We've got a rental firm that hires out small injection moulding presses. They want a swing-type runner picker to go with each one: it reaches into the open mould, takes the cold runner and drops it beside the press. We'd build 600 a year. The units move from customer to customer, get knocked about, and run day and night in warm, oily air, say two million picks a year. Two people have to be able to lift one, so 30 kg at most without the pedestal. Factory cost should stay under 2,200 euros.

The ratings are 550 mm main stroke, 90 mm kick along the press, 90 degree swing, 90 degree wrist and 2 kg at the gripper. It must let go at least 900 mm to the side of the mould's centre, on either side, and some sites need the swing cut to 60 degrees. The customer's setter should have 300 mm of range along the press, kick included, and 120 mm of waiting height. Runners have a sprue 3 to 6 mm thick, and a missed one must be noticed. The mould shouldn't wait more than 2.5 s. It stands on our pedestal on the fixed platen: four M8 bolts, 80 mm along the press by 116 across. There's 200 V single phase and air at 0.49 MPa.

It has to join the press's stop and guard circuit, read "mould open" and "auto", and give permission to close, eject and cycle. If the air fails while it waits above the mould, it must not come down on the tool. We have our own machine shop and assembly hall, and the usual suppliers around us: plastics, sheet metal, forging, foundries, extrusion, springs, gears, heat treatment, plating and electronics.

---

## What the ratings mean as loads

The worst moment comes after the swing: the arm lies level and runs out its 550 mm with 2 kg in the jaws. At the lowest height setting the grip point is then 1.16 m from the swing axis.

- Payload: 2 × 9.81 × 1.16 = 23 N m.
- Rods, wrist and gripper, estimated at 2.7 kg with their centre 0.69 m out: 18 N m.
- The other swinging parts nearly balance about the axis.

The swing drive must therefore hold about 41 N m. In the mould, the ram lifts 4.7 kg, or 46 N.

## Air or motors, and where the kick goes

Every movement runs between two stops, some of them set by hand, so nothing needs a position in between.

| Choice | Taken | Alternative | Why it loses |
|---|---|---|---|
| Drive | Air cylinders | Motors | Lifting 4.7 kg at 1.2 m/s, reached in 0.1 s, takes about 120 W, a reducer and a brake, for the vertical axis alone, which costs more than a cylinder |
| Kick | Whole arm rolls along a beam | Kick cylinder at the wrist | Its 0.73 kg at 0.97 m adds 7 N m to the 41 that the swing must hold |
| Swing | Standard cylinder on a crank | Rotary actuator on the shaft | At the shaft's end it blocks the bore that carries the tubes |
| Beam | Closed extrusion | Open channel, same wall | It twists about 10 degrees at 45 N m; the closed one about 0.04 |

## A swing that stays plumb at every angle

A 50 mm bore gives 0.49 × 1,963 = 962 N. Its lever is 25 mm with the arm plumb and 47 mm at 90 degrees, so 45 N m is there where 41 is needed. A 40 mm bore would give 29 N m and let the arm sink.

The rod's pin is clamped in a crescent slot. The slot is an arc of 274 mm about the cylinder's lower pivot, so moving the pin changes the swing but not the plumb position. About 21 mm from the middle the 75 mm stroke gives 90 degrees; at the slot's ends it gives 50. The side of the slot chooses the direction.

The shaft runs in two sealed 6908 bearings with centres 56 mm apart. With the carriage at the tip, the overhang of about 57 N m puts some 1.2 kN on the front one, roughly an eighth of its static rating.

## Beam, carriage and kick

The swing torque passes through the beam as twist. Its section encloses about 5,000 mm² with 3.5 mm walls, so this twist moves the grip point under 1 mm at full reach. Two hardened 6 mm tracks are bonded into captive grooves. Four V rollers run on them, and the lower two sit on eccentric bushes that take up play.

The kick cylinder, 32 mm bore, pulls with 296 N and pushes with 394 N through a floating joint and an 18 mm rod. The carriage clamps anywhere along 260 mm of that rod, which makes 350 mm with the kick. A nut on a stud shortens the kick.

## The cylinder is the arm

The main barrel, 32 mm bore with a 16 mm rod, is also the arm's structure. It pushes with 394 N and lifts with 296 N. A hollow guide rod 41 mm in front stops rotation and carries the wrist's tubes. Swung out, about 25 N m acts on its ball bushes, 84 mm apart: 25 / 0.084 + 46 = 340 N if they carry everything. Braking on the offset absorber can add some 400 N, and their 774 N rating is for 50 km of travel, so their life is to be tested. Under both loads, 740 N, it is only 50 × (774 / 740)³ = 57 km, while two million picks brake over 100 km. The loaded stroke before it and the braking in the mould use up more life still. Stronger bushes or a wider spacing must be worked out for all three, which may lengthen the lower bracket.

At the bottom a 50 mm absorber takes 3.4 J of motion and 22 J of air thrust and weight, so about 510 N on average. At the top a spear on the piston closes the head's bore and cushions the end.

A rail behind the barrel slides under four gibs for 150 mm of waiting height. The main valve rides on this rail, so its tubes never change length.

## Wrist and jaws

A rack piston, 17 mm across at its smaller end, turns a pinion of 8 mm pitch radius: 111 N × 8 mm = 0.9 N m. A 14 mm wedge piston gives 75 N, about 59 N after spring and seal. Through the 11.5 degree wedge and the finger's lever that is about 65 N a jaw, before friction. Sharp teeth do the holding: lifting 2 kg as fast as planned takes 2 × (9.81 + 12) = 44 N, a third of the two jaws' 130 N, and that grip is to be tested.

A missed runner shows at the finger's tail, which a switch senses at 1.2 mm. With the switch flat on the gripper, a 3 mm sprue would hold the tail 1.2 mm away at best, right at that limit. Teeth of 3 mm pitch would let the sprue sink 0.7 mm a side, and jaws parallel on a 6 mm sprue would open less for a thin one that lies high; both bring the tail nearer. So the teeth are 1 mm apart and 0.4 mm deep, where the sprue sinks less than 0.1 mm, and the jaws are parallel on a 3 mm sprue, which opens them equally at any height. A 0.3 mm shim under the switch does the rest: the tail stands 0.6 + 0.3 = 0.9 mm away with empty jaws and 1.2 + 0.3 = 1.5 mm on a 3 mm sprue. The shims come in steps of 0.1 mm, and each switch gets the one that suits it.

## Materials and processes at 600 a year

| Pieces | Material | Process |
|---|---|---|
| Body, root bracket, end cap, lower bracket | A356 | Sand cast, milled |
| Beam | 6063-T6 | Own extrusion |
| Carriage plate, rail, gibs, clamps, wrist and gripper blocks, manifold | 6061-T6 | Milled |
| Barrel, head, nipple, piston | 6061-T6 | Turned |
| Shaft, piston rod | C45 | Turned; piston rod chromed |
| Kick rod, rack piston | Stainless 303 | Turned; rack milled |
| Pinion, fingers | 42CrMo4 | Hobbed; milled |
| Rollers | 100Cr6 | Turned, hardened, ground |
| Valve, gland and hose brackets | S355, 3 mm | Laser cut, bent |
| Side panels | 5052 | Laser cut, rolled |
| Cover | ABS | Moulded |
| Kick buffer | TPU | Moulded |

Sand casting suits a hollow body that needs a core, and its patterns are affordable at this volume; it asks for draft and for stock on milled faces. In iron, a body casting of about 6 kg would gain 10 kg and break the 30 kg limit. The beam's constant section repays an extrusion die, which forms grooves, screw ports and dowel bosses together.

Cylinders for swing and kick, valves, absorber, bearings, seals, switches, shims, fittings and transformer are bought.

## Tubes, leads and stopping

Kick, wrist and gripper lines pass through the 28 mm shaft bore. Three 3 mm tubes and a lead go on to the wrist inside a 12 mm hose. The main valve's supply and cable loop along the beam's back.

All axis valves have a closed centre. When the stop circuit opens, two relays cut the coils, the axes stop and the jaws keep their load until their trapped air leaks, while a dump valve vents the supply. How long the jaws hold must be measured before release. A spring pin enters a groove in the raised piston rod and still finds it after 6 mm of sinking.

## Assembly and service

Shaft, bearings and nut form a cartridge that slides into the body from the front, held by a circlip. The beam group clamps onto the shaft, then the swing cylinder goes in. The carriage slides on from the tip before the end cap. The arm is built on the bench and hung under the gibs. Both side panels come off for the electrics.

## Check against the brief

| Target | Verdict |
|---|---|
| 600 a year | Not shown: the processes suit it, but the hours for 50 units a month must be worked out against the shop and hall |
| Strokes 550 and 90 mm; swing and wrist 90° | Met: 711 − 161 = 550 mm between the main piston's stops, 90 mm of kick, 90° from the swing's 75 mm and from the rack's 12.6 mm on 8 mm radius |
| 2 kg | Not met yet: holding it at full reach and the lowest setting takes 41 of 45 N m, seal drag costs a tenth once the swing moves, so an arm that dips stays down, and the throttles must be turned down near this load. The swing needs a 63 mm bore, 0.49 × 3,117 × 0.047 = 72 N m, whose room and weight have to be worked out |
| Release 900 mm out, either side | Met: 1,006 mm at the highest setting |
| Swing cut to 60° | Met: down to 50° |
| 300 mm along, 120 mm height | Met: 350 and 150 |
| 3 to 6 mm sprue, miss noticed | To be tested: the switch senses 1.2 mm, and the tail stands at 0.9 with empty jaws and 1.5 on a 3 mm sprue, less what the teeth bite; the hold on a 6 mm sprue is to be tested too |
| 2.5 s mould wait | To be tested: 1.5 s of travel at planned speeds, plus valve and cushion time |
| 30 kg | Met as drawn: about 24 kg; the rod locks, hand valves, larger swing cylinder and better ball bushes may add 6 kg at most |
| Foot, air, 200 V | Met: four M8 holes 80 × 116 mm apart, all forces reckoned at 0.49 MPa, a 200 V transformer |
| Moves and knocks | Not shown: drop and transport tests are needed, with the ABS cover and the ports at the back most exposed |
| Press signals and stop circuit | Connectors and cables are drawn, the board's circuit isn't in the model yet; its performance level under ISO 13849-1 must be worked out; safety function to be tested |
| No drop when waiting | To be tested: the pin must engage before the raised ram sinks 6 mm |
| Two million picks a year, warm oily air | Not met yet at full load, because of the ball bushes; the rest is to be tested; the swing and roller bearings are sealed |
| 2,200 euros | Not costed; air drives, standard cylinders and one extrusion serve it, but every piece must be priced before release, the added ones too |

These weak spots are all still open:

- The pin catches only a raised ram. Elsewhere it can come down if the supply fails. So can the level arm. After a stop, trapped air holds it until it leaks, and that air must be released before service. Spring-applied rod locks on the main and swing cylinders must hold both without air, and hand valves must vent every cylinder, kick, wrist and grip included; length, weight and cost have to be worked out.
- On a 6 mm sprue each jaw leans up to 4 degrees outward at its tip, which pushes the runner down; the teeth must hold against that, or the jaws' angle must change.
- With the arm level, the wrist's 0.8 N m after seal drag turns a 2 kg runner only if its centre lies within 40 mm of the axis. The rental firm must be asked how far out its runners reach; beyond that the rack piston must grow.
- The waiting fingertips hang 180 mm below the foot, 230 at the lowest setting, so the pedestal must lift them clear of the tie bars; its height is still to be asked for.

The model that follows doesn't have the rod locks, hand valves, larger swing cylinder and better ball bushes yet. I won't release it without them.

design.py (build123d, millimetres) builds the pieces and their assembly, and ends with product, the parts list, where each made piece names the folder of its shop programs. Its other words: bodies: what moves as one, the first standing still; joins: how the copies of a body hold; joints: a tree, each at 0 in the pose drawn; stops: copies that meet at the end of a range; loops: pins that close a linkage; couples: gears, screws, belts and cables; followers: pushed along until they touch; springs: their two ends; cables: drawn only; order: each copy with the way it comes from, and how far; show: about six seconds of the product at work; stands: false if it is held, hung or bolted down; mounted: what a wall, door or bench holds; part_of: the larger machine; carries: the load of its use; yearly: how many are made in a year; spec: the ratings, loads, sizes and flows of such a product; drives: what moves each axis; tools: tool points with their payload. Part 1 of 4:

FILE: design.py
"""Pneumatic swing-type runner take-out robot: 550 main stroke, 90 kick, 90 degree swing, 90 degree wrist."""

import functools
import math

from build123d import *


# Axes. Heights are counted from the foot, which stands FOOT_Z above the finger tips; "v" is a height above the swing axis, and the arm's x is counted from its own line.
FOOT_Z, AXIS_Z = 179.6, 382
ARM_X = -337
KICK_STROKE, MAIN_STROKE, SWING_STROKE = 90, 550, 75
SWING_ANGLE, WRIST_ANGLE = 90, 90
CARRIAGE_TRAVEL, HEIGHT_RANGE = (-175, 175), (-50, 100)  # the carriage's 350 along the beam are shared by its setting and the kick
AIR = 0.49  # N/mm2

# Body
FRONT_X, FLOOR_Z, BODY_WALL, DRAFT = -50, 74, 6, 1.5
SIDE_R, SIDE_Z, SIDE_Y, RIDGE_R = 520, 160, 95, 36
BACK_LINE = [(143, FLOOR_Z), (148, 140), (149, 205), (146, 250), (136, 295), (120, 345), (103, 381), (83, 408), (55, 428), (10, 444)]
COLUMN_BACK, COLUMN_Y, WING_X, FOOT_Y, FOOT_T, COVE_R = 58, 46, (-18, 28), 72, 12, 14
FOOT_BOLTS = [(x, y) for x in (-35, 45) for y in (-58, 58)]
FOOT_SEAT_Z, FOOT_SEAT_Y, FOOT_SEAT_D = 11, 49, 12
RIB_X, RIB_Y, PIVOT_Z, STUD_SEAT_X = -70, 20, 58, -69
WEB_Y, WEB_TOP, HEAD_Z, HEAD_BACK, COLUMN_WALL = 3, 262, 342, 30, 7
WINDOW = [(-30, 99, 12), (124, 99, 12), (126, 222, 20), (60, 276, 90), (-18, 304, 10), (-30, 296, 6)]
PANEL_T = 1.5
PANEL = [(-46, 80, 8), (138, 80, 12), (144, 150, 300), (144, 234, 24), (66, 296, 230), (-43, 331, 13), (-46, 220, 900)]
PANEL_SCREWS = [(-31, 315), (135, 222), (130, 90), (-37, 90)]
PORT_X, PORT_SPOT = 144, 30
MAINS_PORT, LOOP_PORT, PRESS_PORT, PENDANT_PORT = (40, 135), (46, 222), (-42, 135), (-42, 180)
AIR_HOLE, AIR_SPOT, EXTENSION_D, EXTENSION_HEX = 15, 20, 12, (14, 12)
TUBE_PORT, WEB_WAY = (30, 32), (40, 94)

# Swing bearings and shaft
SWING_BEARING = (40, 62, 12)  # 6908
BORE_FACE_X, FRONT_BEARING_X, REAR_BEARING_X, SHAFT_END_X = -49, -44, 12, 37
SHAFT_BORE, SHAFT_COLLAR, SHAFT_NUT, SPACER_BORE = 28, 47, (35, 53, 11), 57
CROSS_BOLT_X, CROSS_BOLT_V = -73, 22
HUB_SLIT_Y, SLIT_W = -2, 1.5

# Root bracket and swing linkage
ROOT_FRONT, ROOT_BACK, CRESCENT_X, CRESCENT_PAD, HUB_R = -86, -62, -78, 1.5, 28
ROOT_SIDE = 118
LINK, PIN_ANGLE, SLOT_ANGLE, SLOT_W, CRESCENT_W = 274, 11.8, 14, 13, 39
CYLINDER_X, EYE_W, EYE_R, EYE_SHANK = -100, 22, 21, 39
SWING_BORE, SWING_D, SWING_ROD, SWING_BODY = 50, 58, 20, (20, 197)
SWING_PORTS, SWING_BANDS = (36, 181), (66, 158)
PIVOT_D = 14  # the stud's journal, whose shoulder carries the washer
SWING_THREAD_L, JAM_NUT_H, JAM_NUT_ROOM = 24, 7, 3  # the rod eye is screwed in or out to set the arm plumb
BUNDLE_HOLE = (30, 60)

# Beam and kick
BEAM_TIP, BEAM_FACE, BEAM_BACK, BEAM_WALL = -639, 39, 93, 3.5
TRACK_Y, TRACK_V, TRACK_D, TRACK_SUNK = 52, (-24, 96), 6, 1.1
BEAM_SCREWS = [(48, 61), (84, 52), (64, -16)]
BEAM_DOWELS, BEAM_DOWEL, DIAMOND_LAND, TRACK_BOND = [(85, 6), (50, 84)], (6, 24), 1, 0.1
BEAM_FLUTES = (64, 60, 41, 31, 27, 14, 0, -4)
LOOP_D, LOOP_CLIPS_X, CLIP_WALL, CLIP_REACH = 14, (-300, -410), 1.2, 13
CAP_T, TOWER_T, CAP_SINK = 17, 24, 9
KICK_Y, KICK_V, KICK_ROD_D, KICK_TIP = 85, 121, 18, -590
KICK_BORE, KICK_D, KICK_PISTON_ROD, KICK_END = 32, 34, 16, 149
KICK_PORT_X, KICK_PORT_ANGLES, KICK_BAND, KICK_NEEDLE_X = 130, (55, -25), 62, 96
KICK_SPARE, FLOATING_D, FLOATING_L = 10, 24, 40
BUMPER_X, STOP_L = (-600, -576), 22
STUD_L, STUD_SUNK, KICK_ROD_BORE, PIP_GROOVE = 160, 14, (12, 100), (4, 3, 0.5)
HOSE_SEAT, HOSE_SCREWS = (-36, 99, 163), [(-74, 114), (-74, 134)]

# Carriage
PLATE_Y, PLATE_X, PLATE_V, PLATE_STEP = (27, 37), (-131, 46), (-60, 160), 142
NOTCH_V, NOTCH_DEPTH = (11, 58), 4
PIN_ROOM = (24, -37)  # the corner that is cut away for the angle pin
ROLLER_X, ROLLER_R, ROLLER_W, ROLLER_VEE, ECCENTRIC = (-97, 0), 18.7, 15, 16, 0.7
ROLLER_BEARING, ROLLER_OUTER, ROLLER_FOOT = (10, 26, 12), 9, 19  # 3000, two rows
CLAMP_X, CLAMP_W, CLAMP_SCREWS_V = -48, 30, (113, 129)
GIB_X, GIB_V, GIB_H, GIB_Y = 37, (-49, -25, 149), 22, 14
HEIGHT_PIN_V = 50
COVER_X, COVER_V, COVER_W, COVER_H, COVER_DEPTH, COVER_WALL, COVER_R = -93, 43, 76, 210, 116, 2.5, 22
COVER_Y, COVER_NOSE, COVER_DRAFT, COVER_SCREW_X = 26, (24, 44), 2, -83
TUBE_NOTCH, NOTCH_DRAFT, NOTCH_PAST = (152, 44), 3, 6
VALVE_X, VALVE_V, VALVE_Y, VALVE_W, THROTTLE_PITCH = -81, 36, (-52, -17), 22, 46
VALVE_FOOT_X, VALVE_FOOT_V, VALVE_ELBOW_H = -109, (16, 56), 18
VALVE_PLATE_T, VALVE_PLATE_X, TONGUE_V, TONGUE_SCREW_X = 8, -75, (13, 37), -23
GLAND_X, GLAND_Y, SHELF_V, SHELF_W, SHELF_SCREW_V = -97, -14, 149, 36, 134
SHEET_T, SHEET_R = 3, 3

# Arm
BARREL_D, MAIN_BORE, BARREL_Z, HEAD_TOP, SPIGOT, SPIGOT_THREAD = 40, 32, (147, 749), 808, 14, 35
ROD_D, HEAD_PORT_Z, FOOT_PORT_Z = 16, 782, 125
PISTON_H, PISTON_BUMPER, SPEAR_BORE, SPEAR_L, SPEAR_TAPER, HEAD_SLOT = 16, (12.5, 30, 2), 14, 45, 5, 1.5
GUIDE_BAND, GUIDE_BAND_Z, PISTON_SEAL, PISTON_SEAL_Z, PIN_WRENCH_R = (29, 6), 1.6, (26, 3), 10.3, 11.7
HEAD_NOSE, HEAD_THREAD, HEAD_GROOVE, LOCK_RING_H = 20, 9, (15.3, 18, 28.8), 7
RAIL_W, RAIL_Y, RAIL_Z, RAIL_TAB_Z, RAIL_FOOT_Z, RAIL_FOOT_X = 58, (23, 31), 112, 765, 122, 12
BRACKET_Z, BRACKET_R, GUIDE_BOSS_R, EAR_Z, SHELF_Y = (50, 179), 25, 18, (135, 166), -124
SEAL_Z, SEAL_D, SEAL_H, BUSH_D, BUSH_H, LATCH_Z, LATCH_TRAVEL = 107, 24, 5, 26, 25, 70, 5
LATCH_GROOVE, HOSE_THREAD, HOSE_WAY_D = (-5, 9), (12, 1), 8
GUIDE_Y, GUIDE_Z, GUIDE_BORE, BALL_BUSH, BALL_BUSH_SUNK = -41, (32, 775), 10, (16, 28, 37), 4
ABSORBER_Y, ABSORBER_Z, ABSORBER_D, ABSORBER_STROKE, ABSORBER_TOP = -76, (12, 168), 18, 50, 243
COLLAR_Z, COLLAR_H, COLLAR_W, COLLAR_SCREW = 744, 23, 24, -14
DOWN_SWITCH_Y, UP_SWITCH_X, OIL_HOLE_Z, LEAD_CLIP_Y = -116, 12, 62, -25.5

# Wrist
TIE_Z, TIE_W, TIE_Y = (27, 46), 36, (-59, 14)
WRIST_Z, WRIST_X, WRIST_Y = (-3, 27), (-18, 24), (-37, 34)
WRIST_SCREWS = [(-12.5, 7), (-12.5, -12), (-10, -28)]
WRIST_BEARING, WRIST_LIP = (10, 19, 5), 1.5  # 6800
MODULE, TEETH, BACKLASH, RACK_BORES, RACK_STEP_Y, RACK_X, RACK_Z, RACK_ROOM = 0.8, 20, 0.08, (18, 17), 10, 10, 12.75, 29
BLOCK_Z, CHUCK_Z, CHUCK_T, CHUCK_SCREW_Y, CHUCK_SCREW_Z = (-22, -4), -102, 8, 11, (-13, -96)
CHUCK_LIP, PINION_END, PINION_FLAT, END_WASHER = 1.5, -21.8, 8, (5.3, 15, 1)

# Gripper
GRIP_Z, GRIP_T, GRIP_W, GRIP_BORE, GRIP_TOP_WALL = (-153, -88), 18, 30, 14, 4
GRIP_SLOT_Z, FINGER_T, FINGER_PIVOT, FINGER_L, FINGER_SWING = -128, 8, (9, -146), 33, 13.5
WEDGE_D, WEDGE_ANGLE, WEDGE_HEAD, WEDGE_L, WEDGE_CONE, GRIP_STROKE = 9, 11.5, 5.5, 41.5, 17.5, 14.5
FINGER_ROLLER_D, FINGER_ROLLER_Z, FINGER_SPRING_Z, FINGER_SPRING_L, GRIP_BUSH_H = 6, -133, -154, 18, 3
RUNNER_SWITCH_Z, TAIL_GAP, GRIP_RELIEF, WEDGE_SEAL, WEDGE_SEAL_Z = -117, 0.4, 15, (10, 2.8), -4.3
SPRUE_D, JAW_L, JAW_PITCH, JAW_DEPTH = 3, 11, 1, 0.4
RUNNER_SHIM = (15, 8, 0.3)

# Electrics and valves inside the body
BOARD_AT, BOARD_SIZE, BOARD_HOLES, STANDOFF = (47, 167), (136, 116), [(x, y) for x in (-63, 0, 63) for y in (-53, 53)], 10
PLUGS = {"swing valve": (-52, 43), "kick valve": (-40, 43), "wrist valve": (-28, 43), "grip valve": (-16, 43), "dump valve": (-5, 43), "kick switch": (6, 43), "runner switch": (18, 43), "carriage": (37, 43),
         "swing in": (-44, -43), "swing out": (-33, -43), "power": (-10, -43), "press": (58, -24), "pendant": (58, 15)}
TRANSFORMER_AT, TRANSFORMER_HOLES = (22, 141), [(x, y) for x in (-38, 38) for y in (-20, 20)]
TERMINAL_AT, TERMINAL_HOLES, EARTH_AT = (96, 132), [(0, -20), (0, 20)], (114, 172)
MANIFOLD_AT, MANIFOLD_SIZE, GALLERY_PITCH, OUTLET_X = (42, 205), (124, 66, 24), 18, 53
MANIFOLD_HOLES, STATIONS, DUMP_X, DUMP_PORT = [(x, y) for x in (-56, 56) for y in (-28, 28)], (30, 12, -6, -24), -44, 6.5

# Sizes that follow from those above
PIVOT_V = PIVOT_Z - AXIS_Z
ROLLER_V = (TRACK_V[0] - ROLLER_VEE - TRACK_D / math.sqrt(2), TRACK_V[1] + ROLLER_VEE + TRACK_D / math.sqrt(2))
PISTON_Z = BARREL_Z[1] - HEAD_NOSE - PISTON_BUMPER[2] - PISTON_H
BALL_BUSH_Z = (BRACKET_Z[0] + BALL_BUSH_SUNK, BRACKET_Z[1] - BALL_BUSH_SUNK - BALL_BUSH[2])
PINION_R = MODULE * TEETH / 2
RACK_TRAVEL = PINION_R * math.radians(WRIST_ANGLE)
RACK_HALF = RACK_ROOM - RACK_TRAVEL / 2
WEDGE_TOP = GRIP_Z[1] - GRIP_TOP_WALL
RETURN_SPRING_L = WEDGE_TOP - WEDGE_HEAD - GRIP_SLOT_Z - GRIP_BUSH_H
POSITION_RANGE = (CARRIAGE_TRAVEL[0], CARRIAGE_TRAVEL[1] - KICK_STROKE)
KICK_ROD_X = (KICK_TIP, ARM_X + CLAMP_X + CLAMP_W / 2 + POSITION_RANGE[1])  # the floating joint at the rod's end stops the clamp where the whole kick is still free
SHAFT_THREAD_Z = REAR_BEARING_X + SWING_BEARING[2] - ROOT_FRONT + 2
VALVE_PLATE_Y = RAIL_Y[0] - VALVE_PLATE_T
GALLERY_ROWS = (-GALLERY_PITCH, 0, GALLERY_PITCH)
AIR_PORTS = [(PORT_X, WEB_Y + MANIFOLD_SIZE[2] / 2, MANIFOLD_AT[1] + row) for row in GALLERY_ROWS]
EXTENSION_L = PORT_X + 1.5 - MANIFOLD_AT[0] - MANIFOLD_SIZE[0] / 2

# Standard threads and screws
G8, G4 = 9.728, 13.157  # G1/8 and G1/4, ISO 228
PITCH = {3: 0.5, 4: 0.7, 5: 0.8, 6: 1, 8: 1.25, 10: 1.5, 12: 1.75, G8: 0.907, G4: 1.337, 14: 1.5, 16: 1.5, 18: 1.5, 20: 1, 26: 1.5, 35: 1.5}
CLEAR = {3: 3.4, 4: 4.5, 5: 5.5, 6: 6.6, 8: 9}
TIGHT, SNUG = 0.02, 0.01  # seats that grip a dowel, class P7, and a bearing's ring, class M7
GROOVE = {26: (27.2, 1.3), 28: (29.4, 1.3), 62: (65, 2.15)}  # for bore circlips, DIN 472
CAP_HEAD = {3: 5.5, 4: 7, 5: 8.5, 6: 10}
X, Y, Z = Vector(1, 0, 0), Vector(0, 1, 0), Vector(0, 0, 1)
CUT, KEEP = Mode.SUBTRACT, Mode.INTERSECT
UP = (Align.CENTER, Align.CENTER, Align.MIN)


def slope(degrees):
    return math.tan(math.radians(degrees))


def turn(u, v, degrees):
    c, s = math.cos(math.radians(degrees)), math.sin(math.radians(degrees))
    return u * c - v * s, u * s + v * c


def at(point, way=Z, across=None):
    """The place whose z points along way."""
    return Plane(tuple(point), x_dir=across, z_dir=way).location


def outline(points, plane=Plane.XY):
    """A closed figure through corners (u, v) or (u, v, radius)."""
    with BuildSketch(plane) as figure:
        with BuildLine():
            Polyline(*[p[:2] for p in points], close=True)
        make_face()
        for u, v, radius in [p for p in points if len(p) == 3]:
            fillet(figure.vertices().sort_by_distance((u, v, 0))[0], radius)
    return figure.sketch


def block(xs, ys, zs, mode=Mode.ADD):
    with Locations((sum(xs) / 2, sum(ys) / 2, sum(zs) / 2)):
        Box(abs(xs[1] - xs[0]), abs(ys[1] - ys[0]), abs(zs[1] - zs[0]), mode=mode)


def boss(point, way, d, length, mode=Mode.ADD):
    with Locations(at(point, way)):
        Cylinder(d / 2, length, align=UP, mode=mode)


def hexagon(z, flats, height):
    with BuildSketch(Plane.XY.offset(z)) as figure:
        RegularPolygon(flats / 2, 6, major_radius=False)
    extrude(figure.sketch, height)


def turned(points, mode=Mode.ADD):
    """A half section (radius, z), revolved about z."""
    revolve(outline(points, Plane.XZ), Axis.Z, mode=mode)


def sleeve(bore, d, length, edge=0.3, z=0):
    r, s = d / 2, bore / 2
    turned([(s + edge, z), (r - edge, z), (r, z + edge), (r, z + length - edge), (r - edge, z + length), (s + edge, z + length), (s, z + length - edge), (s, z + edge)])


def hole(point, way, d, depth):
    boss(point, way, d, depth, CUT)


def sunk(point, way, d, mouth):
    """A 90 degree countersink or lead-in."""
    with Locations(at(point, way)):
        Cone(mouth / 2, d / 2, (mouth - d) / 2, align=UP, mode=CUT)


def lead_in(point, way, d, mouth):
    """A 30 degree cone that eases a seal into its bore."""
    with Locations(at(point, way)):
        Cone(mouth / 2, d / 2, (mouth - d) / 2 / slope(30), align=UP, mode=CUT)


def seat(point, way, d, depth):
    hole(point, way, d, depth)
    sunk(point, way, d, d + 1)


def tapped(point, way, d, depth, pitch=None):
    """A blind thread, and its core hole three pitches further."""
    pitch = pitch or PITCH[d]
    hole(point, way, d, depth)
    hole(point, way, round(d - pitch, 1), depth + 3 * pitch)


def counterbored(point, way, d, depth, sink):
    hole(point, way, CLEAR[d], depth)
    hole(point, way, CAP_HEAD[d] + 1, sink)


def bent(path, plane, width):
    """A strip of sheet: path is its inside face, which has the metal on its right; width runs along the plane's normal."""
    points = [Vector(p) for p in path]
    rights = [Vector((b - a).Y, -(b - a).X).normalized() for a, b in zip(points, points[1:])]
    mitres = [rights[0], *((p + q) / (1 + p.dot(q)) for p, q in zip(rights, rights[1:])), rights[-1]]
    ends = (0, len(points) - 1)
    inside = [(p.X, p.Y) if k in ends else (p.X, p.Y, SHEET_R) for k, p in enumerate(points)]
    outside = [(p.X, p.Y) if k in ends else (p.X, p.Y, SHEET_R + SHEET_T) for k, p in enumerate(p + m * SHEET_T for p, m in zip(points, mitres))]
    extrude(outline(inside + outside[::-1], plane), width, dir=plane.z_dir)


# ---- Body ----


def side_point(x, z, side, lift=0):
    """A point on the body's flank, and the way out there."""
    way = Vector(0, side * math.sqrt(SIDE_R**2 - (z - SIDE_Z) ** 2), z - SIDE_Z) / SIDE_R
    return Vector(x, side * (SIDE_Y - SIDE_R), SIDE_Z) + way * (SIDE_R + lift), way


def arch(inset):
    """The body seen along the beam: two arcs and a round ridge."""
    with BuildSketch(Plane.YZ) as figure:
        with Locations((SIDE_Y - SIDE_R, SIDE_Z)):
            Circle(SIDE_R - inset)
        with Locations((SIDE_R - SIDE_Y, SIDE_Z)):
            Circle(SIDE_R - inset, mode=KEEP)
        fillet(figure.vertices().sort_by(Axis.Y)[-1], RIDGE_R - inset)
        floor = FLOOR_Z + inset
        Polygon((0, floor), (100, floor + 100 * slope(DRAFT)), (100, 460), (-100, 460), (-100, floor + 100 * slope(DRAFT)), align=None, mode=KEEP)
    return figure.sketch


def back_section(y, inset):
    """All that lies ahead of the body's back, at one y."""
    points = [Vector(x, z) for x, z in [(BACK_LINE[0][0] - 3, FLOOR_Z - 24), *BACK_LINE]]
    ways = [(points[min(k + 1, len(points) - 1)] - points[max(k - 1, 0)]).normalized() for k in range(len(points))]
    points = [p + Vector(-w.Y, w.X) * (inset + abs(y) * slope(DRAFT)) for p, w in zip(points, ways)]
    with BuildSketch(Plane.XZ.offset(-y)) as figure:
        with BuildLine():
            Spline(*points)
            Polyline(points[-1], (2 * FRONT_X, points[-1].Y), (2 * FRONT_X, points[0].Y), points[0])
        make_face()
    return figure.sketch


def ahead_of_front(inset):
    x, lean = FRONT_X + inset, 110 * slope(DRAFT)
    return outline([(x, 0), (x + lean, 110), (-110, 110), (-110, -110), (x + lean, -110)], Plane.XY.offset(-10))


def housing(inset, edge):
    """The +y half of the housing, or of the room in it."""
    with BuildPart() as half:
        loft([back_section(0, inset), back_section(100, inset)], ruled=True)
        extrude(arch(inset), 200, both=True, mode=KEEP)
        extrude(ahead_of_front(inset), 480, dir=Z, mode=CUT)
        flank = half.faces().filter_by(GeomType.CYLINDER)
        rim = [e for f in flank for e in f.edges() if sum(e in g.edges() for g in flank) == 1 and e.center().Y > 1]
        fillet(rim, edge)
    return half.part


@functools.cache
def body_outside():
    lean = slope(DRAFT)
    with BuildPart() as body:
        back = COLUMN_BACK - COLUMN_Y * lean
        extrude(outline([(FRONT_X - 5, 0), (COLUMN_BACK, 0), (back, COLUMN_Y, 6), (WING_X[1] + 1, COLUMN_Y, 8), (WING_X[1], FOOT_Y, 4), (WING_X[0], FOOT_Y, 4),
                         (WING_X[0] - 1, COLUMN_Y, 8), (FRONT_X - 5, COLUMN_Y)]), FLOOR_Z + 10)  # column
        extrude(outline([(0, 30), (COLUMN_Y, 30), (COLUMN_Y, FLOOR_Z - 1, COVE_R), (COLUMN_Y + 22, FLOOR_Z + 3), (COLUMN_Y + 22, FLOOR_Z + 10), (0, FLOOR_Z + 10)],
                        Plane.YZ.offset(FRONT_X - 5)), WING_X[0] - FRONT_X + 15, dir=X)  # cove under the housing
        with BuildPart() as foot:
            extrude(outline([(FRONT_X - 5, 0), (COLUMN_BACK, 0), (COLUMN_BACK - FOOT_Y * lean, FOOT_Y, 4), (FRONT_X + 12, FOOT_Y), (FRONT_X - 5, FOOT_Y - 17)]), FOOT_T + 2)
            extrude(outline([(0, FOOT_T + 1.5), (80, FOOT_T + 1.5 - 80 * lean), (80, 20), (0, 20)], Plane.YZ), 100, both=True, mode=CUT)
        extrude(ahead_of_front(0), 480, dir=Z, mode=CUT)
        add(housing(0, 4))
        with BuildPart() as rib:
            extrude(outline([(RIB_X, 0), (FRONT_X + 3, 0), (FRONT_X + 3, RIB_Y), (RIB_X + RIB_Y * lean, RIB_Y, 4)]), PIVOT_Z + RIB_Y)
            extrude(outline([(-5, -5), (RIB_Y + 1, -5), (RIB_Y + 1, PIVOT_Z + 14, 12), (-5, PIVOT_Z + 19)], Plane.YZ), 100, both=True, mode=KEEP)
        mirror(about=Plane.XZ)
    return body.part


@functools.cache
def body_room():
    """The hollow that the core leaves: two bays beside a web, the well in the column and its wings, the windows and the shaft's way."""
    well, wing, front, back = COLUMN_Y - COLUMN_WALL, FOOT_Y - COLUMN_WALL, WING_X[0] + COLUMN_WALL, WING_X[1] - COLUMN_WALL
    with BuildPart() as room:
        add(housing(BODY_WALL, 3))
        extrude(outline([(FRONT_X + 9, -5), (COLUMN_BACK - 9, -5), (COLUMN_BACK - 9, well, 8), (back + 1, well, 12), (back, wing, 4), (front, wing, 4), (front - 1, well, 12), (FRONT_X + 9, well, 8)],
                        Plane.XY.offset(FOOT_T)), FLOOR_Z, dir=Z)
        extrude(outline([(-60, HEAD_Z), (HEAD_BACK, HEAD_Z, 8), (HEAD_BACK, 450), (-60, 450)], Plane.XZ), 100, both=True, mode=CUT)  # bearing head
        block((-60, 160), (-10, WEB_Y), (0, WEB_TOP), CUT)
        extrude(outline([(PORT_X - 9, -5), (160, -5), (160, 62), (PORT_X - 9, 62, 6)], Plane.XY.offset(112)), 124, dir=Z, mode=CUT)  # pad behind the ports
        extrude(outline(WINDOW, Plane.XZ.offset(-50)), 50, dir=Y)
        mirror(about=Plane.XZ)
        boss((FRONT_X - 1, 0, AXIS_Z), X, 50, HEAD_BACK - FRONT_X + 4)
    return room.part


def web_point(centre, spot, side):
    """A point on the web, given as it is seen from that side."""
    return Vector(centre[0] - side * spot[0], side * WEB_Y, centre[1] + spot[1])


WEB_HOLES = [*((web_point(BOARD_AT, p, -1), 3) for p in BOARD_HOLES), *((web_point(TRANSFORMER_AT, p, 1), 4) for p in TRANSFORMER_HOLES), (web_point(EARTH_AT, (0, 0), 1), 4),
             *((web_point(TERMINAL_AT, p, 1), 3) for p in TERMINAL_HOLES), *((web_point(MANIFOLD_AT, p, 1), 4) for p in MANIFOLD_HOLES)]
PORTS = [(MAINS_PORT, 20), (LOOP_PORT, 20), (PRESS_PORT, 20), (PENDANT_PORT, 16)]


def make_body():
    _, seat_d, width = SWING_BEARING
    with BuildPart() as body:
        add(body_outside())
        add(body_room(), mode=CUT)
        hole((BORE_FACE_X, 0, AXIS_Z), -X, 70, 3)
        seat((BORE_FACE_X, 0, AXIS_Z), X, seat_d, REAR_BEARING_X + width - BORE_FACE_X)
        hole((BORE_FACE_X, 0, AXIS_Z), X, 56, HEAD_BACK - BORE_FACE_X + 1)
        hole((FRONT_BEARING_X, 0, AXIS_Z), -X, *GROOVE[seat_d])
        hole((STUD_SEAT_X, 0, PIVOT_Z), -X, 30, 3)
        tapped((STUD_SEAT_X, 0, PIVOT_Z), X, 12, 18)
        hole((FRONT_X - 1, *TUBE_PORT), X, 16, 14)
        for x, y in FOOT_BOLTS:
            hole((x, y, 0), Z, CLEAR[8], FOOT_T + 1)
            with BuildSketch(Plane.XZ.offset(-math.copysign(FOOT_SEAT_Y, y))):
                with Locations((x + math.copysign(8, x), FOOT_SEAT_Z + FOOT_SEAT_D / 2)):
                    SlotCenterToCenter(32, FOOT_SEAT_D)
            extrude(amount=30, dir=Y * math.copysign(1, y), mode=CUT)  # seat of the washer
        for (y, z), d in PORTS:
            hole((PORT_X, y, z), X, PORT_SPOT, 8)
            hole((PORT_X, y, z), -X, d, 10)
        for point in AIR_PORTS:
            hole(point, X, AIR_SPOT, 8)
            hole(point, -X, AIR_HOLE, 10)
        for point, d in WEB_HOLES:
            hole((point.X, -WEB_Y, point.Z), Y, d, 2 * WEB_Y)
        hole((WEB_WAY[0], -WEB_Y, WEB_WAY[1]), Y, 16, 2 * WEB_Y)
        for side in (-1, 1):
            for x, z in PANEL_SCREWS:
                point, way = side_point(x, z, side, 1)
                hole(point, -way, 4, BODY_WALL + 2.5)
    return body.part


def make_panel():
    """The panel on the operator's side."""
    with BuildPart() as panel:
        skin = extrude(arch(0), 200, both=True, mode=Mode.PRIVATE).faces().filter_by(GeomType.CYLINDER).sort_by(Axis.Y)[0]
        shadow = extrude(outline(PANEL, Plane.XZ), 120, dir=-Y, mode=Mode.PRIVATE)
        thicken((skin & shadow).faces()[0], PANEL_T)
        for x, z in PANEL_SCREWS:
            point, way = side_point(x, z, -1, -1)
            hole(point, way, CLEAR[4], PANEL_T + 2)
    return panel.part


def make_far_panel():
    with BuildPart() as panel:
        add(mirror(make_panel(), Plane.XZ, mode=Mode.PRIVATE))
    return panel.part


# ---- Swing ----


def make_swing_shaft():
    """Bearings, spacers and nut are fitted on the bench; the nut passes the body's shoulder, so all goes in from the front as one cartridge."""
    r, collar, bore, nut, width = SWING_BEARING[0] / 2, SHAFT_COLLAR / 2, SHAFT_BORE / 2, SHAFT_NUT[0] / 2, SWING_BEARING[2]
    hub, front, rear, length = (x - ROOT_FRONT for x in (ROOT_BACK, FRONT_BEARING_X, REAR_BEARING_X, SHAFT_END_X))
    slip, journal, relief, step = r - 0.01, r + 0.005, r - 0.1, rear + width - 0.5
    with BuildPart() as shaft:
        turned([(bore + 1.5, 0), (r - 1, 0), (slip, 1), (slip, hub), (collar - 0.5, hub), (collar, hub + 0.5), (collar, front - 0.5), (collar - 0.5, front), (journal, front), (journal, front + width),
                (relief, front + width + 1), (relief, rear - 2), (journal, rear - 1), (journal, step - 1), (r - 0.5, step), (nut - 1.1, step), (nut - 1.1, SHAFT_THREAD_Z), (nut, SHAFT_THREAD_Z),
                (nut, length - 1), (nut - 1, length), (bore + 1, length), (bore, length - 1), (bore, 1.5)])
        bolt = CROSS_BOLT_X - ROOT_FRONT
        block((CROSS_BOLT_V - 4.1, r + 1), (-r, r), (bolt - 4.25, bolt + 4.25), CUT)  # notch for the cross bolt
    return shaft.part


SPACER_L = REAR_BEARING_X - FRONT_BEARING_X - SWING_BEARING[2]


def make_outer_spacer():
    with BuildPart() as spacer:
        sleeve(SPACER_BORE, SWING_BEARING[1] - 0.2, SPACER_L, 0.5)
    return spacer.part


def make_inner_spacer():  # its rib centres the outer spacer while the cartridge goes in
    with BuildPart() as spacer:
        sleeve(SWING_BEARING[0] + 0.2, SHAFT_COLLAR - 1, SPACER_L)
        sleeve(SHAFT_COLLAR - 3, SPACER_BORE - 0.6, 6, 0.5, SPACER_L / 2 - 3)
    return spacer.part


def slot_band(width, x):
    """The crescent's slot, or a band round it: an arc about the cylinder's pivot, so the arm stays plumb wherever the pin is set."""
    with BuildSketch(Plane.YZ.offset(x)) as figure:
        with BuildLine() as middle:
            CenterArc((0, PIVOT_V), LINK, 90 - SLOT_ANGLE, 2 * SLOT_ANGLE)
        SlotArc(middle.wire(), width)
    return figure.sketch


def root_blank(stock=0):
    """The casting, with stock on the faces that are milled. The mould parts at its back."""
    back = Plane.YZ.offset(ROOT_BACK + stock)
    with BuildPart() as root:
        with BuildSketch(back):
            add(outline([(-HUB_R, -HUB_R, HUB_R - 1), (HUB_R, -HUB_R, HUB_R - 2), (HUB_R, 2, 3), (BEAM_FACE - 2, 2, 3), (BEAM_FACE + 2, -27, 6), (70, -27, 6), (BEAM_BACK + 2, -3, 8),
                         (BEAM_BACK + 2, 98, 5), (ROOT_SIDE + 1, 100, 4), (ROOT_SIDE + 1, 148, 4), (104, 149, 15), (70, 155, 30), (4, 38, 4), (-HUB_R, 38, 5)]))
        extrude(amount=ROOT_FRONT - ROOT_BACK - 2 * stock, taper=DRAFT)
        with BuildSketch(back) as crescent:
            add(Plane.YZ.to_local_coords(slot_band(CRESCENT_W, 0)))
            add(outline([(1 - HUB_R, 10), (1 - HUB_R, -32, 20), (-66, -39), (-60, -55), (60, -55), (72, -45), (72, 10)]))
        extrude(amount=CRESCENT_X + CRESCENT_PAD - ROOT_BACK - stock, taper=DRAFT)
        extrude(slot_band(26, CRESCENT_X + CRESCENT_PAD + 1), CRESCENT_PAD + 1 + stock, dir=-X, taper=DRAFT)
        recess = outline([(9, 37, 4), (BEAM_FACE - 1, 37, 4), (BEAM_FACE - 1, 88, 3)], Plane.YZ.offset(ROOT_FRONT - stock))
        extrude(recess, 5 + stock, dir=X, taper=6, mode=CUT)
    return root.part


def make_root_bracket():
    thick = ROOT_BACK - ROOT_FRONT
    with BuildPart() as root:
        add(root_blank())
        seat((ROOT_BACK, 0, 0), -X, SWING_BEARING[0], thick)
        extrude(slot_band(SLOT_W, ROOT_BACK), thick, dir=-X, mode=CUT)
        hole((ROOT_BACK, KICK_Y, KICK_V), -X, 26, thick)
        hole((ROOT_BACK, *BUNDLE_HOLE), -X, 18, thick)
        for y, v in BEAM_SCREWS:
            counterbored((ROOT_BACK, y, v), -X, 6, thick, 7)
        for y, v in BEAM_DOWELS:
            hole((ROOT_BACK, y, v), -X, BEAM_DOWEL[0] - TIGHT, thick)
        block((ROOT_FRONT, ROOT_BACK), (HUB_SLIT_Y - SLIT_W / 2, HUB_SLIT_Y + SLIT_W / 2), (0, 2 * HUB_R), CUT)  # the cross bolt draws this slit shut on the shaft
        hole((CROSS_BOLT_X, 1 - HUB_R, CROSS_BOLT_V), -Y, 18, 3)
        hole((CROSS_BOLT_X, -HUB_R, CROSS_BOLT_V), Y, 8.2, HUB_R + 10)
        tapped((CROSS_BOLT_X, 10, CROSS_BOLT_V), Y, 8, 14)
        block((ROOT_FRONT, ROOT_BACK), (ROOT_SIDE - 1, ROOT_SIDE + 2), (96, 152), CUT)
        for x, v in HOSE_SCREWS:
            tapped((x, ROOT_SIDE - 1, v), -Y, 5, 8)
    return root.part


def make_pivot_stud():
    """From 22 mm hexagon bar; z = 0 bears on the body's rib."""
    neck, eye = STUD_SEAT_X - CYLINDER_X - EYE_W / 2 - 0.1, STUD_SEAT_X - CYLINDER_X + EYE_W / 2 + 0.1
    r = PIVOT_D / 2 - 0.02
    with BuildPart() as stud:
        hexagon(0, 22, neck)
        turned([(0, -16), (4.9, -16), (6, -14.9), (6, -3.5), (4.7, -3.5), (4.7, 0), (r, 0), (r, eye - 0.4), (r - 0.4, eye), (3.9, eye), (3.9, eye + 2.5), (5, eye + 2.5), (5, eye + 14.5), (4, eye + 15.5), (0, eye + 15.5)])
    return stud.part


def make_angle_pin():
    """z = 0 bears on the back of the crescent; the nut at the far end clamps crescent, spacer and both bearings."""
    neck, end = ROOT_BACK - CRESCENT_X - 1, ROOT_BACK - CYLINDER_X + EYE_W / 2
    with BuildPart() as pin:
        hexagon(-6, 27, 6)
        turned([(0, 0), (SLOT_W / 2 - 0.05, 0), (SLOT_W / 2 - 0.05, neck - 0.5), (SLOT_W / 2 - 0.55, neck), (4.995, neck), (4.995, end - 1), (3.9, end - 1), (3.9, end + 1.5), (5, end + 1.5), (5, end + 14.5), (4, end + 15.5), (0, end + 15.5)])
    return pin.part


def make_pin_spacer():
    length = CRESCENT_X - CYLINDER_X + EYE_W / 2 - 18
    with BuildPart() as spacer:
        turned([(5.4, 0), (12, 0), (12.5, 0.5), (12.5, 9.5), (12, 10), (7.5, 10), (7.5, length - 0.3), (7.2, length), (5.1, length), (5.1, 0.3)])
    return spacer.part


def make_rod_eye():
    with BuildPart() as eye:
        with BuildSketch(Plane.YZ) as figure:
            Circle(EYE_R)
            Rectangle(EYE_W, 24, align=(Align.CENTER, Align.MAX))
            fillet([v for v in figure.vertices() if -20 < v.Y < -10], 4.5)
        extrude(amount=EYE_W / 2, both=True)
        boss((0, 0, -EYE_SHANK), Z, EYE_W - 0.4, EYE_SHANK - 24)
        seat((-EYE_W / 2, 0, 0), X, 30 - SNUG, 18)  # two 6200 bearings
        hole((-EYE_W / 2, 0, 0), X, 25, EYE_W)
        hole((0, 0, -EYE_SHANK), Z, 14, 16.5)
        hole((0, 0, -EYE_SHANK), Z, 12.5, 20)
    return eye.part


# ---- Beam and kick ----


def beam_corners(grow=0):
    low, high = TRACK_V[0] - TRACK_SUNK - grow, TRACK_V[1] + TRACK_SUNK + grow
    face, back = BEAM_FACE - grow, BEAM_BACK + grow
    return [(face, -7, 6), (face + 5, low, 2), (68 + grow / 2, low, 4), (back, -2 - grow / 2, 4), (back, 60 + grow / 2, 4), (60 + grow / 2, high, 2), (face + 5, high, 2), (face, 68, 6)]


def beam_section():
    """The extrusion: two cells, two grooves that the tracks slide into and are bonded in, two dowel bosses and three screw ports at the core size of M6. Its inside is"""
    with BuildSketch() as cells:
        add(outline([p[:2] for p in beam_corners(-BEAM_WALL)]))
        with Locations(*BEAM_SCREWS):
            Circle(6.5, mode=CUT)
        for (y, v), wall, up in zip(BEAM_DOWELS, (1, -1), (0, 4)):
            with Locations((y + 5 * wall, v + up)):
                RectangleRounded(21, 11 + 2 * up, 4, mode=CUT)
        with Locations(*[(TRACK_Y, v) for v in TRACK_V]):
            Rectangle(30, 14, mode=CUT)
        with Locations((BEAM_FACE, BEAM_DOWELS[0][1])):
            Rectangle(2 * BEAM_BACK, BEAM_WALL, mode=CUT)
    with BuildSketch() as section:
        add(outline(beam_corners()))
        add(offset(offset(cells.sketch, -1.5, mode=Mode.PRIVATE), 1.5, mode=Mode.PRIVATE), mode=CUT)
        with Locations(*[(TRACK_Y, v) for v in TRACK_V]):
            Circle(TRACK_D / 2 + TRACK_BOND, mode=CUT)
        with Locations(*[(BEAM_FACE - 2.1, v) for v in BEAM_FLUTES]):
            Circle(2.5, mode=CUT)
        with Locations(*BEAM_SCREWS):
            Circle(2.5, mode=CUT)
    return section.sketch


def make_beam():
    with BuildPart() as beam:
        extrude(Plane.YZ.offset(BEAM_TIP) * beam_section(), ROOT_FRONT - BEAM_TIP, dir=X)
        for y, v in BEAM_SCREWS:
            hole((BEAM_TIP, y, v), X, 6, 20)
            hole((ROOT_FRONT, y, v), -X, 6, 20)
        for y, v in BEAM_DOWELS:
            seat((ROOT_FRONT, y, v), -X, BEAM_DOWEL[0] + 0.03, BEAM_DOWEL[1] / 2 + 2)
        for x in LOOP_CLIPS_X:
            tapped((x, BEAM_BACK, BEAM_DOWELS[0][1]), -Y, 4, 9)
    return beam.part


def make_track():
    with BuildPart() as track:
        boss((0, 0, 0), Z, TRACK_D, ROOT_FRONT - BEAM_TIP)
        chamfer(track.edges().filter_by(GeomType.CIRCLE), 0.5)
    return track.part


def cap_blank(stock=0):
    """The casting; the mould parts at the face that meets the beam."""
    back = Plane.YZ.offset(BEAM_TIP)
    plate = outline([(y, v, r + 3) for y, v, r in beam_corners(1)], back)
    tower = outline([(88, 30, 6), (106, 60, 25), (101, 136, 15), (69, 136, 15), (69, 70, 40)], back)
    lug = outline([(31, 28, 2), (45, 28, 2), (45, 39, 2), (31, 39, 2)], back)
    ledge = outline([(47, 89, 3), (78, 82, 3), (78, 97, 3), (47, 97, 3)], back)
    with BuildPart() as cap:
        for figure, height, edge in ((plate, CAP_T, 3), (tower, TOWER_T, 4), (lug, 13, 1), (ledge, CAP_T + 3, 1)):
            with BuildPart() as lump:
                extrude(figure, height, dir=-X, taper=3)
                if figure is tower:
                    extrude(outline([(BEAM_TIP - CAP_T - 1, 20), (BEAM_TIP - TOWER_T + 0.5, 145), (BEAM_TIP - 40, 145), (BEAM_TIP - 40, 20)], Plane.XZ), 200, both=True, mode=CUT)
                fillet(lump.faces().sort_by(Axis.X)[0].edges(), edge)
            if stock:
                extrude(figure, stock, dir=X, taper=-3)
    return cap.part


def make_end_cap():
    with BuildPart() as cap:
        add(cap_blank())
        for y, v in BEAM_SCREWS:
            counterbored((BEAM_TIP - 30, y, v), X, 6, 30, 30 - CAP_SINK)
        hole((BEAM_TIP, KICK_Y, KICK_V), -X, 10, STUD_SUNK + 2.5)
        hole((BEAM_TIP, KICK_Y, KICK_V), -X, 8.5, STUD_SUNK + 5)
    return cap.part


def make_kick_stop():
    """A round nut with spanner flats that runs on the stud; z = 0 is the face that the kick rod's buffer strikes."""
    with BuildPart() as stop:
        sleeve(10, 22, STOP_L, 0.5)
        for side in (-1, 1):
            block((side * 9.5, side * 12), (-12, 12), (STOP_L - 10, STOP_L), CUT)
    return stop.part


def make_kick_rod():
    """Its tip is bored to pass over the stop's stud, and grooved for the buffer's pips."""
    length, r, (bore, depth), (start, width, deep) = KICK_ROD_X[1] - KICK_ROD_X[0], KICK_ROD_D / 2 - 0.02, KICK_ROD_BORE, PIP_GROOVE
    with BuildPart() as rod:
        turned([(0, 0), (r - 0.8, 0), (r, 0.8), (r, start), (r - deep, start), (r - deep, start + width), (r, start + width), (r, length - 0.8), (r - 0.8, length), (3.9, length), (3.9, length + 3),
                (5, length + 3), (5, length + 15), (4, length + 16), (0, length + 16)])
        hole((0, 0, 0), Z, bore, depth)
        for side in (-1, 1):
            block((side * 8, side * 10), (-10, 10), (length - 10, length), CUT)  # spanner flats
    return rod.part


def make_kick_cap():
    """A ring buffer; four pips snap into the rod's groove."""
    length, floor, r, (start, width, deep) = BUMPER_X[1] - BUMPER_X[0], KICK_ROD_X[0] - BUMPER_X[0], KICK_ROD_D / 2, PIP_GROOVE
    bore = KICK_ROD_BORE[0] / 2
    with BuildPart() as cap:
        turned([(bore, 0), (10.5, 0), (12.1, 1.6), (12.5, length), (r + 0.6, length), (r, length - 2), (r, floor), (bore + 0.2, floor)])
        with Locations((0, 0, floor + start + width / 2)), PolarLocations(r + 1.5 - deep, 4):
            Sphere(1.5)
    return cap.part


HOSE_WAY = (X + Z).normalized()


def make_hose_bracket():
    """A cheek on the root bracket's side, and a flange that holds the hose at 45 degrees."""
    x, y, v = HOSE_SEAT
    side = ROOT_SIDE - 1
    fold = Plane((x, 0, v), x_dir=HOSE_WAY, z_dir=HOSE_WAY.cross(Y))
    with BuildPart() as bracket:
        bent([(-SHEET_T, y - 14), (-SHEET_T, side), (-8, side)], fold.offset(-13), 26)
        corner = [Vector(x, 0, v) - HOSE_WAY * 8 + fold.z_dir * s for s in (13, -13)]
        extrude(outline([(corner[0].X, corner[0].Z), (ROOT_FRONT, 148, 4), (ROOT_FRONT, 106, 4), (ROOT_BACK, 106, 4), (ROOT_BACK, 128, 6), (corner[1].X, corner[1].Z)], Plane.XZ.offset(-side)), SHEET_T, dir=Y)
        hole(Vector(x, y, v), -HOSE_WAY, 16.5, SHEET_T)
        for u, w in HOSE_SCREWS:
            hole((u, side, w), Y, CLEAR[5], SHEET_T)
    return bracket.part


# ---- Carriage ----

ROLLERS = [(x, v) for v in ROLLER_V for x in ROLLER_X]
ROLLER_SCREWS = [(x + ECCENTRIC * (v < 0), v) for x, v in ROLLERS]
GIBS = [(-GIB_X, GIB_V[0]), (GIB_X, GIB_V[1]), (-GIB_X, GIB_V[2]), (GIB_X, GIB_V[2])]  # the valve plate's tongue travels between the left pair
SHELF_SCREWS = [(GLAND_X + side * 12, SHELF_SCREW_V) for side in (-1, 1)]


def plate_front(x):
    return RAIL_Y[1] if abs(x) < RAIL_W / 2 else PLATE_Y[0]


def make_carriage_plate():
    (left, right), (low, high), thick = PLATE_X, PLATE_V, PLATE_Y[1] - PLATE_Y[0]
    with BuildPart() as plate:
        extrude(outline([(left, low, COVER_R), (PIN_ROOM[0], low, 4), (*PIN_ROOM, 4.5), (right, PIN_ROOM[1], 1), (right, high, 4), (-52, high, 4), (-52, PLATE_STEP, 7), (left, PLATE_STEP, COVER_R)],
                        Plane.XZ.offset(-PLATE_Y[0])), thick, dir=Y)
        extrude(outline([(left - 20, NOTCH_V[0]), (left + NOTCH_DEPTH, NOTCH_V[0], 4.5), (left + NOTCH_DEPTH, NOTCH_V[1], 4.5), (left - 20, NOTCH_V[1])], Plane.XZ), 50, both=True, mode=CUT)
        block((-RAIL_W / 2 - 0.05, RAIL_W / 2 + 0.05), (PLATE_Y[0], RAIL_Y[1]), PLATE_V, CUT)  # channel for the arm rail
        for x, v in ROLLER_SCREWS + [(CLAMP_X, v) for v in CLAMP_SCREWS_V]:
            hole((x, PLATE_Y[0], v), Y, 6.2, thick)
            sunk((x, plate_front(x), v), Y, 6.2, 13.44)
        for x, v in GIBS:
            hole((x, PLATE_Y[0], v), Y, 6, thick)
        hole((0, PLATE_Y[0], HEIGHT_PIN_V), Y, 8 - TIGHT, thick)
    return plate.part


def make_roller():
    """A V roller on a two-row 3000 bearing, which a circlip holds against its shoulder; z = 0 is the middle of the groove."""
    half, bore, width, depth = ROLLER_W / 2, (ROLLER_BEARING[1] - SNUG) / 2, ROLLER_BEARING[2] / 2, ROLLER_R - ROLLER_VEE
    with BuildPart() as roller:
        turned([(bore - 1.5, -half), (ROLLER_R - 0.5, -half), (ROLLER_R, 0.5 - half), (ROLLER_R, -depth), (ROLLER_VEE + 0.6, -0.6), (ROLLER_VEE + 0.6, 0.6), (ROLLER_R, depth), (ROLLER_R, ROLLER_OUTER - 0.5),
                (ROLLER_R - 0.5, ROLLER_OUTER), (bore + 0.5, ROLLER_OUTER), (bore, ROLLER_OUTER - 0.5), (bore, -width), (bore - 1.5, -width)])
        hole((0, 0, width), Z, *GROOVE[ROLLER_BEARING[1]])
    return roller.part


def roller_bush(offset_by):
    """From hexagon bar; z = 0 bears on the carriage plate."""
    shoulder = TRACK_Y - ROLLER_BEARING[2] / 2 - PLATE_Y[1]
    end = shoulder + ROLLER_BEARING[2] - 0.2
    with BuildPart() as bush:
        hexagon(0, ROLLER_FOOT, shoulder - 3)
        turned([(0, 0), (6.4, 0), (6.4, shoulder), (5, shoulder), (5, end - 0.3), (4.7, end), (0, end)])
        hole((offset_by, 0, 0), Z, 6.1, end)
    return bush.part


def make_roller_bush():
    return roller_bush(0)


def make_eccentric_bush():  # turned with a spanner to take up the rollers' play
    return roller_bush(ECCENTRIC)


def make_kick_clamp():
    tip, half = KICK_Y + 23, 15
    with BuildPart() as clamp:
        extrude(outline([(PLATE_Y[1], KICK_V - half), (tip, KICK_V - half, 3), (tip, KICK_V + half, 3), (PLATE_Y[1], KICK_V + half)], Plane.YZ), CLAMP_W / 2, both=True)
        seat((-CLAMP_W / 2, KICK_Y, KICK_V), X, KICK_ROD_D, CLAMP_W)
        block((-CLAMP_W, CLAMP_W), (KICK_Y, tip), (KICK_V - 1, KICK_V + 1), CUT)
        hole((0, KICK_Y + 16, KICK_V + half), -Z, CLEAR[6], half)
        hole((0, KICK_Y + 16, KICK_V), -Z, 6, half)
        for v in CLAMP_SCREWS_V:
            tapped((0, PLATE_Y[1], v), Y, 6, 12)
    return clamp.part


def make_gib():
    """Its lip presses the arm rail and its heel stands on the carriage plate; the screw is at x = 0."""
    lip = RAIL_W / 2 - GIB_X + 0.5
    with BuildPart() as gib:
        extrude(outline([(lip - 8.5, GIB_Y), (9, GIB_Y), (9, PLATE_Y[0]), (6, PLATE_Y[0]), (6, PLATE_Y[0] - 1), (lip, PLATE_Y[0] - 1), (lip, RAIL_Y[0]), (lip - 8.5, RAIL_Y[0])]), GIB_H / 2, both=True)
        hole((0, GIB_Y, 0), Y, CLEAR[6], 14)
    return gib.part


def cover_shape(inset):
    """The cover's outside, or the room in it; z is its depth from the rim."""
    nose_x, nose_y, depth = COVER_NOSE[0] - inset, COVER_NOSE[1] - inset, COVER_DEPTH - inset
    start = depth - nose_y
    steps = [-1 if inset else 0, *(start + nose_y * math.sin(math.radians(a)) for a in range(0, 91, 9))]
    sections = []
    for z in steps:
        tuck = [r - math.sqrt(max(r * r - max(z - depth + r, 0) ** 2, 0)) + inset + z * slope(COVER_DRAFT) for r in (nose_x, nose_y)]
        with BuildSketch(Plane.XY.offset(z)) as figure:
            RectangleRounded(COVER_W - 2 * tuck[0], COVER_H - 2 * tuck[1], COVER_R - inset - (tuck[0] - inset) * 0.45)
        sections.append(figure.sketch)
    with BuildPart() as shape:
        loft(sections[:2], ruled=True)
        loft(sections[1:])
    return shape.part


THROTTLES_V = (VALVE_V - THROTTLE_PITCH / 2, VALVE_V + THROTTLE_PITCH / 2)
COVER_SCREW_Z = COVER_Y - VALVE_PLATE_Y - VALVE_PLATE_T / 2
COVER_SCREWS = [(Vector(COVER_SCREW_Z * slope(COVER_DRAFT) - COVER_W / 2, VALVE_V - COVER_V, COVER_SCREW_Z), Vector(-1, 0, slope(COVER_DRAFT)).normalized()),
                (Vector(COVER_SCREW_X - COVER_X, COVER_SCREW_Z * slope(COVER_DRAFT) - COVER_H / 2, COVER_SCREW_Z), Vector(0, -1, slope(COVER_DRAFT)).normalized())]


def cover_openings():
    """Notches for the gland and the two air tubes, open to the rim, and the throttles' holes."""

    def notch(middle, width, depth, radius):
        top, rim = width / 2, width / 2 + (depth + 2) * slope(NOTCH_DRAFT)
        return [(middle - rim, -2), (middle + rim, -2), (middle + top, depth, radius), (middle - top, depth, radius)]

    with BuildPart() as openings:
        extrude(outline(notch(GLAND_X - COVER_X, SHELF_W, COVER_Y - GLAND_Y + 16, 12), Plane.XZ.offset(-COVER_H / 2 - NOTCH_PAST)), NOTCH_PAST + 10, dir=-Y)
        extrude(outline(notch(0, *TUBE_NOTCH, 10), Plane.YZ.offset(COVER_W / 2 + NOTCH_PAST)), NOTCH_PAST + 7, dir=-X)
        for v in THROTTLES_V:
            with Locations((VALVE_X - COVER_X, v - COVER_V, COVER_DEPTH - 24)):
                Cone(13.5, 14, 28, align=UP)
    return openings.part

def make_cover():
    with BuildPart() as cover:
        add(cover_shape(0))
        add(cover_shape(COVER_WALL), mode=CUT)
        add(cover_openings(), mode=CUT)
        for point, way in COVER_SCREWS:
            hole(point + way, -way, CLEAR[3], COVER_WALL + 2)
    return cover.part


VALVE_SCREWS = [(VALVE_Y[0] + 17.5, VALVE_V + s * 14) for s in (-1, 1)]
TONGUE_SCREWS = [(TONGUE_SCREW_X, v) for v in (TONGUE_V[0] + 6, TONGUE_V[1] - 6)]
COVER_PLACE = at((COVER_X, COVER_Y, COVER_V), -Y, X)
COVER_SEATS = [COVER_PLACE * at(*screw) for screw in COVER_SCREWS]
COVER_INSIDE = round(COVER_WALL + (COVER_Y - VALVE_PLATE_Y) * slope(COVER_DRAFT), 1)


def make_valve_plate():
    """Its tongue is screwed to the arm rail, so valve, gland and cover go up and down with the cylinder and no tube changes its length."""
    left, low, high, tip, (under, over) = COVER_X - COVER_W / 2 + COVER_INSIDE, COVER_V - COVER_H / 2 + COVER_INSIDE, SHELF_SCREW_V + 7, TONGUE_SCREW_X + 6, TONGUE_V
    with BuildPart() as plate:
        extrude(outline([(left, low, COVER_R), (VALVE_PLATE_X, low, 3), (VALVE_PLATE_X, under, 7), (tip, under, 3), (tip, over, 3), (VALVE_PLATE_X, over, 7), (VALVE_PLATE_X, high, 3), (left, high, COVER_R)],
                        Plane.XZ.offset(-VALVE_PLATE_Y)), VALVE_PLATE_T, dir=Y)
        for spots, d in ((TONGUE_SCREWS, CLEAR[5]), ([(VALVE_FOOT_X, v) for v in VALVE_FOOT_V], 5), (SHELF_SCREWS, 4)):
            for x, v in spots:
                hole((x, VALVE_PLATE_Y, v), Y, d, VALVE_PLATE_T)
        for place in COVER_SEATS:
            inward = -place.z_axis.direction
            tapped(place.position + inward * COVER_WALL, inward, 3, 9)
    return plate.part


def make_valve_bracket():
    web, foot = VALVE_X - VALVE_W / 2 - SHEET_T, VALVE_PLATE_Y - SHEET_T
    with BuildPart() as bracket:
        bent([(web, VALVE_Y[0] + 2), (web, foot), (VALVE_FOOT_X - 9, foot)], Plane.XY.offset(VALVE_V - 28), 56)
        for v in VALVE_FOOT_V:
            hole((VALVE_FOOT_X, foot, v), Y, CLEAR[5], SHEET_T)
        for y, v in VALVE_SCREWS:
            hole((web, y, v), X, CLEAR[4], SHEET_T)
    return bracket.part


def make_gland_bracket():
    foot = VALVE_PLATE_Y - SHEET_T
    with BuildPart() as bracket:
        bent([(foot, SHELF_SCREW_V - 7), (foot, SHELF_V), (GLAND_Y - 18, SHELF_V)], Plane.YZ.offset(GLAND_X - SHELF_W / 2), SHELF_W)
        hole((GLAND_X, GLAND_Y, SHELF_V), Z, 20.5, SHEET_T)
        for x, v in SHELF_SCREWS:
            hole((x, foot, v), Y, CLEAR[4], SHEET_T)
    return bracket.part


# ---- Arm ----

HEIGHT_PIN_Z = AXIS_Z + HEIGHT_PIN_V
RAIL_SWITCH_HOLE = (-13, 738)


def make_arm_rail():
    half, top, thick = RAIL_W / 2, BARREL_Z[1], RAIL_Y[1] - RAIL_Y[0]
    face = Plane.XZ.offset(-RAIL_Y[0])
    with BuildPart() as rail:
        extrude(outline([(-half, RAIL_Z, 4), (half, RAIL_Z, 4), (half, top, 2), (8, top, 6.5), (8, RAIL_TAB_Z + HEAD_SLOT + 8, 6), (-8, RAIL_TAB_Z + HEAD_SLOT + 8, 6), (-8, top, 6.5), (-half, top, 2)], face), thick, dir=Y)
        with BuildSketch(face):
            with Locations((0, HEIGHT_PIN_Z - sum(HEIGHT_RANGE) / 2)):
                SlotOverall(HEIGHT_RANGE[1] - HEIGHT_RANGE[0] + 8, 8.4, rotation=90)  # its ends stop the height setting
            with Locations((0, RAIL_TAB_Z + HEAD_SLOT / 2)):
                SlotCenterToCenter(HEAD_SLOT, CLEAR[6], rotation=90)  # the head stands up to one pitch higher once its port is turned to the cover
        extrude(amount=thick, dir=Y, mode=CUT)
        for side in (-1, 1):
            hole((side * RAIL_FOOT_X, RAIL_Y[0], RAIL_FOOT_Z), Y, CLEAR[6], thick)
        hole((RAIL_SWITCH_HOLE[0], RAIL_Y[0], RAIL_SWITCH_HOLE[1]), Y, 4.5, thick)
        for x, v in TONGUE_SCREWS:
            hole((x, RAIL_Y[0], AXIS_Z + v), Y, 5, thick)
    return rail.part


SEAL_LAND, LAND_MOUTH, THREAD_END = 3, SPIGOT_THREAD + 1.2, 10  # the nipple's spigots: O-ring, thread, then a plain nose
THREAD_RELIEF, HEAD_SHOULDER, MOUTH_DEPTH = 2.5, LOCK_RING_H + 0.5, 0.6
BARREL_RIM = [(BARREL_D / 2, 0.3), (BARREL_D / 2 - 0.3, 0), (SPIGOT_THREAD / 2 + 0.5, 0), (SPIGOT_THREAD / 2 + 0.1, 0.4)]
THREAD_MOUTH = [*BARREL_RIM, (SPIGOT_THREAD / 2 + 0.1, MOUTH_DEPTH), (SPIGOT_THREAD / 2, MOUTH_DEPTH)]


def make_barrel():
    """Its foot is screwed down tight on the lower bracket's seat. The head seals in the bore itself, below its thread."""
    length, bore, mouth = BARREL_Z[1] - BARREL_Z[0], MAIN_BORE / 2, SPIGOT_THREAD / 2
    relief = lambda z: [(mouth, z), (mouth + 0.1, z), (mouth + 0.1, z + THREAD_RELIEF), (bore + 0.6, z + THREAD_RELIEF), (bore, z + THREAD_RELIEF + 1)]
    foot = [*BARREL_RIM, (mouth + 0.1, SEAL_LAND), (mouth, SEAL_LAND), *relief(THREAD_END)]
    top = [*THREAD_MOUTH, *relief(HEAD_THREAD)]
    with BuildPart() as barrel:
        turned(foot + [(u, length - z) for u, z in reversed(top)])
    return barrel.part


def make_head():
    """z = 0 is the barrel's end. It is turned until its port faces the cover, and the lock ring is then jammed on the barrel."""
    r, top, port, tab = BARREL_D / 2, HEAD_TOP - BARREL_Z[1] - 2, HEAD_PORT_Z - BARREL_Z[1], RAIL_TAB_Z - BARREL_Z[1]
    mouth, nose, neck, (start, end, root) = SPIGOT_THREAD / 2, MAIN_BORE / 2 - 0.1, HEAD_SHOULDER - 2, HEAD_GROOVE
    with BuildPart() as head:
        turned([(0, top + 2), (8, top + 2), (8.5, top + 1.5), (8.5, top), (r - 0.5, top), (r, top - 0.5), (r, HEAD_SHOULDER + 0.3), (r - 0.3, HEAD_SHOULDER), (mouth - 1.1, HEAD_SHOULDER), (mouth - 1.1, neck),
                (mouth, neck), (mouth, 1 - HEAD_THREAD), (mouth - 1, -HEAD_THREAD), (nose, -HEAD_THREAD), (nose, -start), (root / 2, -start), (root / 2, -end), (nose, -end), (nose, 0.3 - HEAD_NOSE),
                (nose - 0.3, -HEAD_NOSE), (SPEAR_BORE / 2 + 0.5, -HEAD_NOSE), (SPEAR_BORE / 2, 0.5 - HEAD_NOSE), (SPEAR_BORE / 2, port + 8), (0, port + 8)])
        block((-r, 1.8 - r), (-r, r), (port - 11, port + 11), CUT)
        hole((1.8 - r, 0, port), X, G4, 10)
        hole((-r, 0, port), X, 11.8, r)
        block((-r, r), (r - 0.2, r), (tab - 8, tab + 8), CUT)
        hole((0, r, tab), -Y, 6, 8.6)
        hole((0, r, tab), -Y, 5, 11)
        for side in (-1, 1):
            block((-r, r), (side * (r - 2), side * r), (top - 16, top), CUT)  # spanner flats
    return head.part
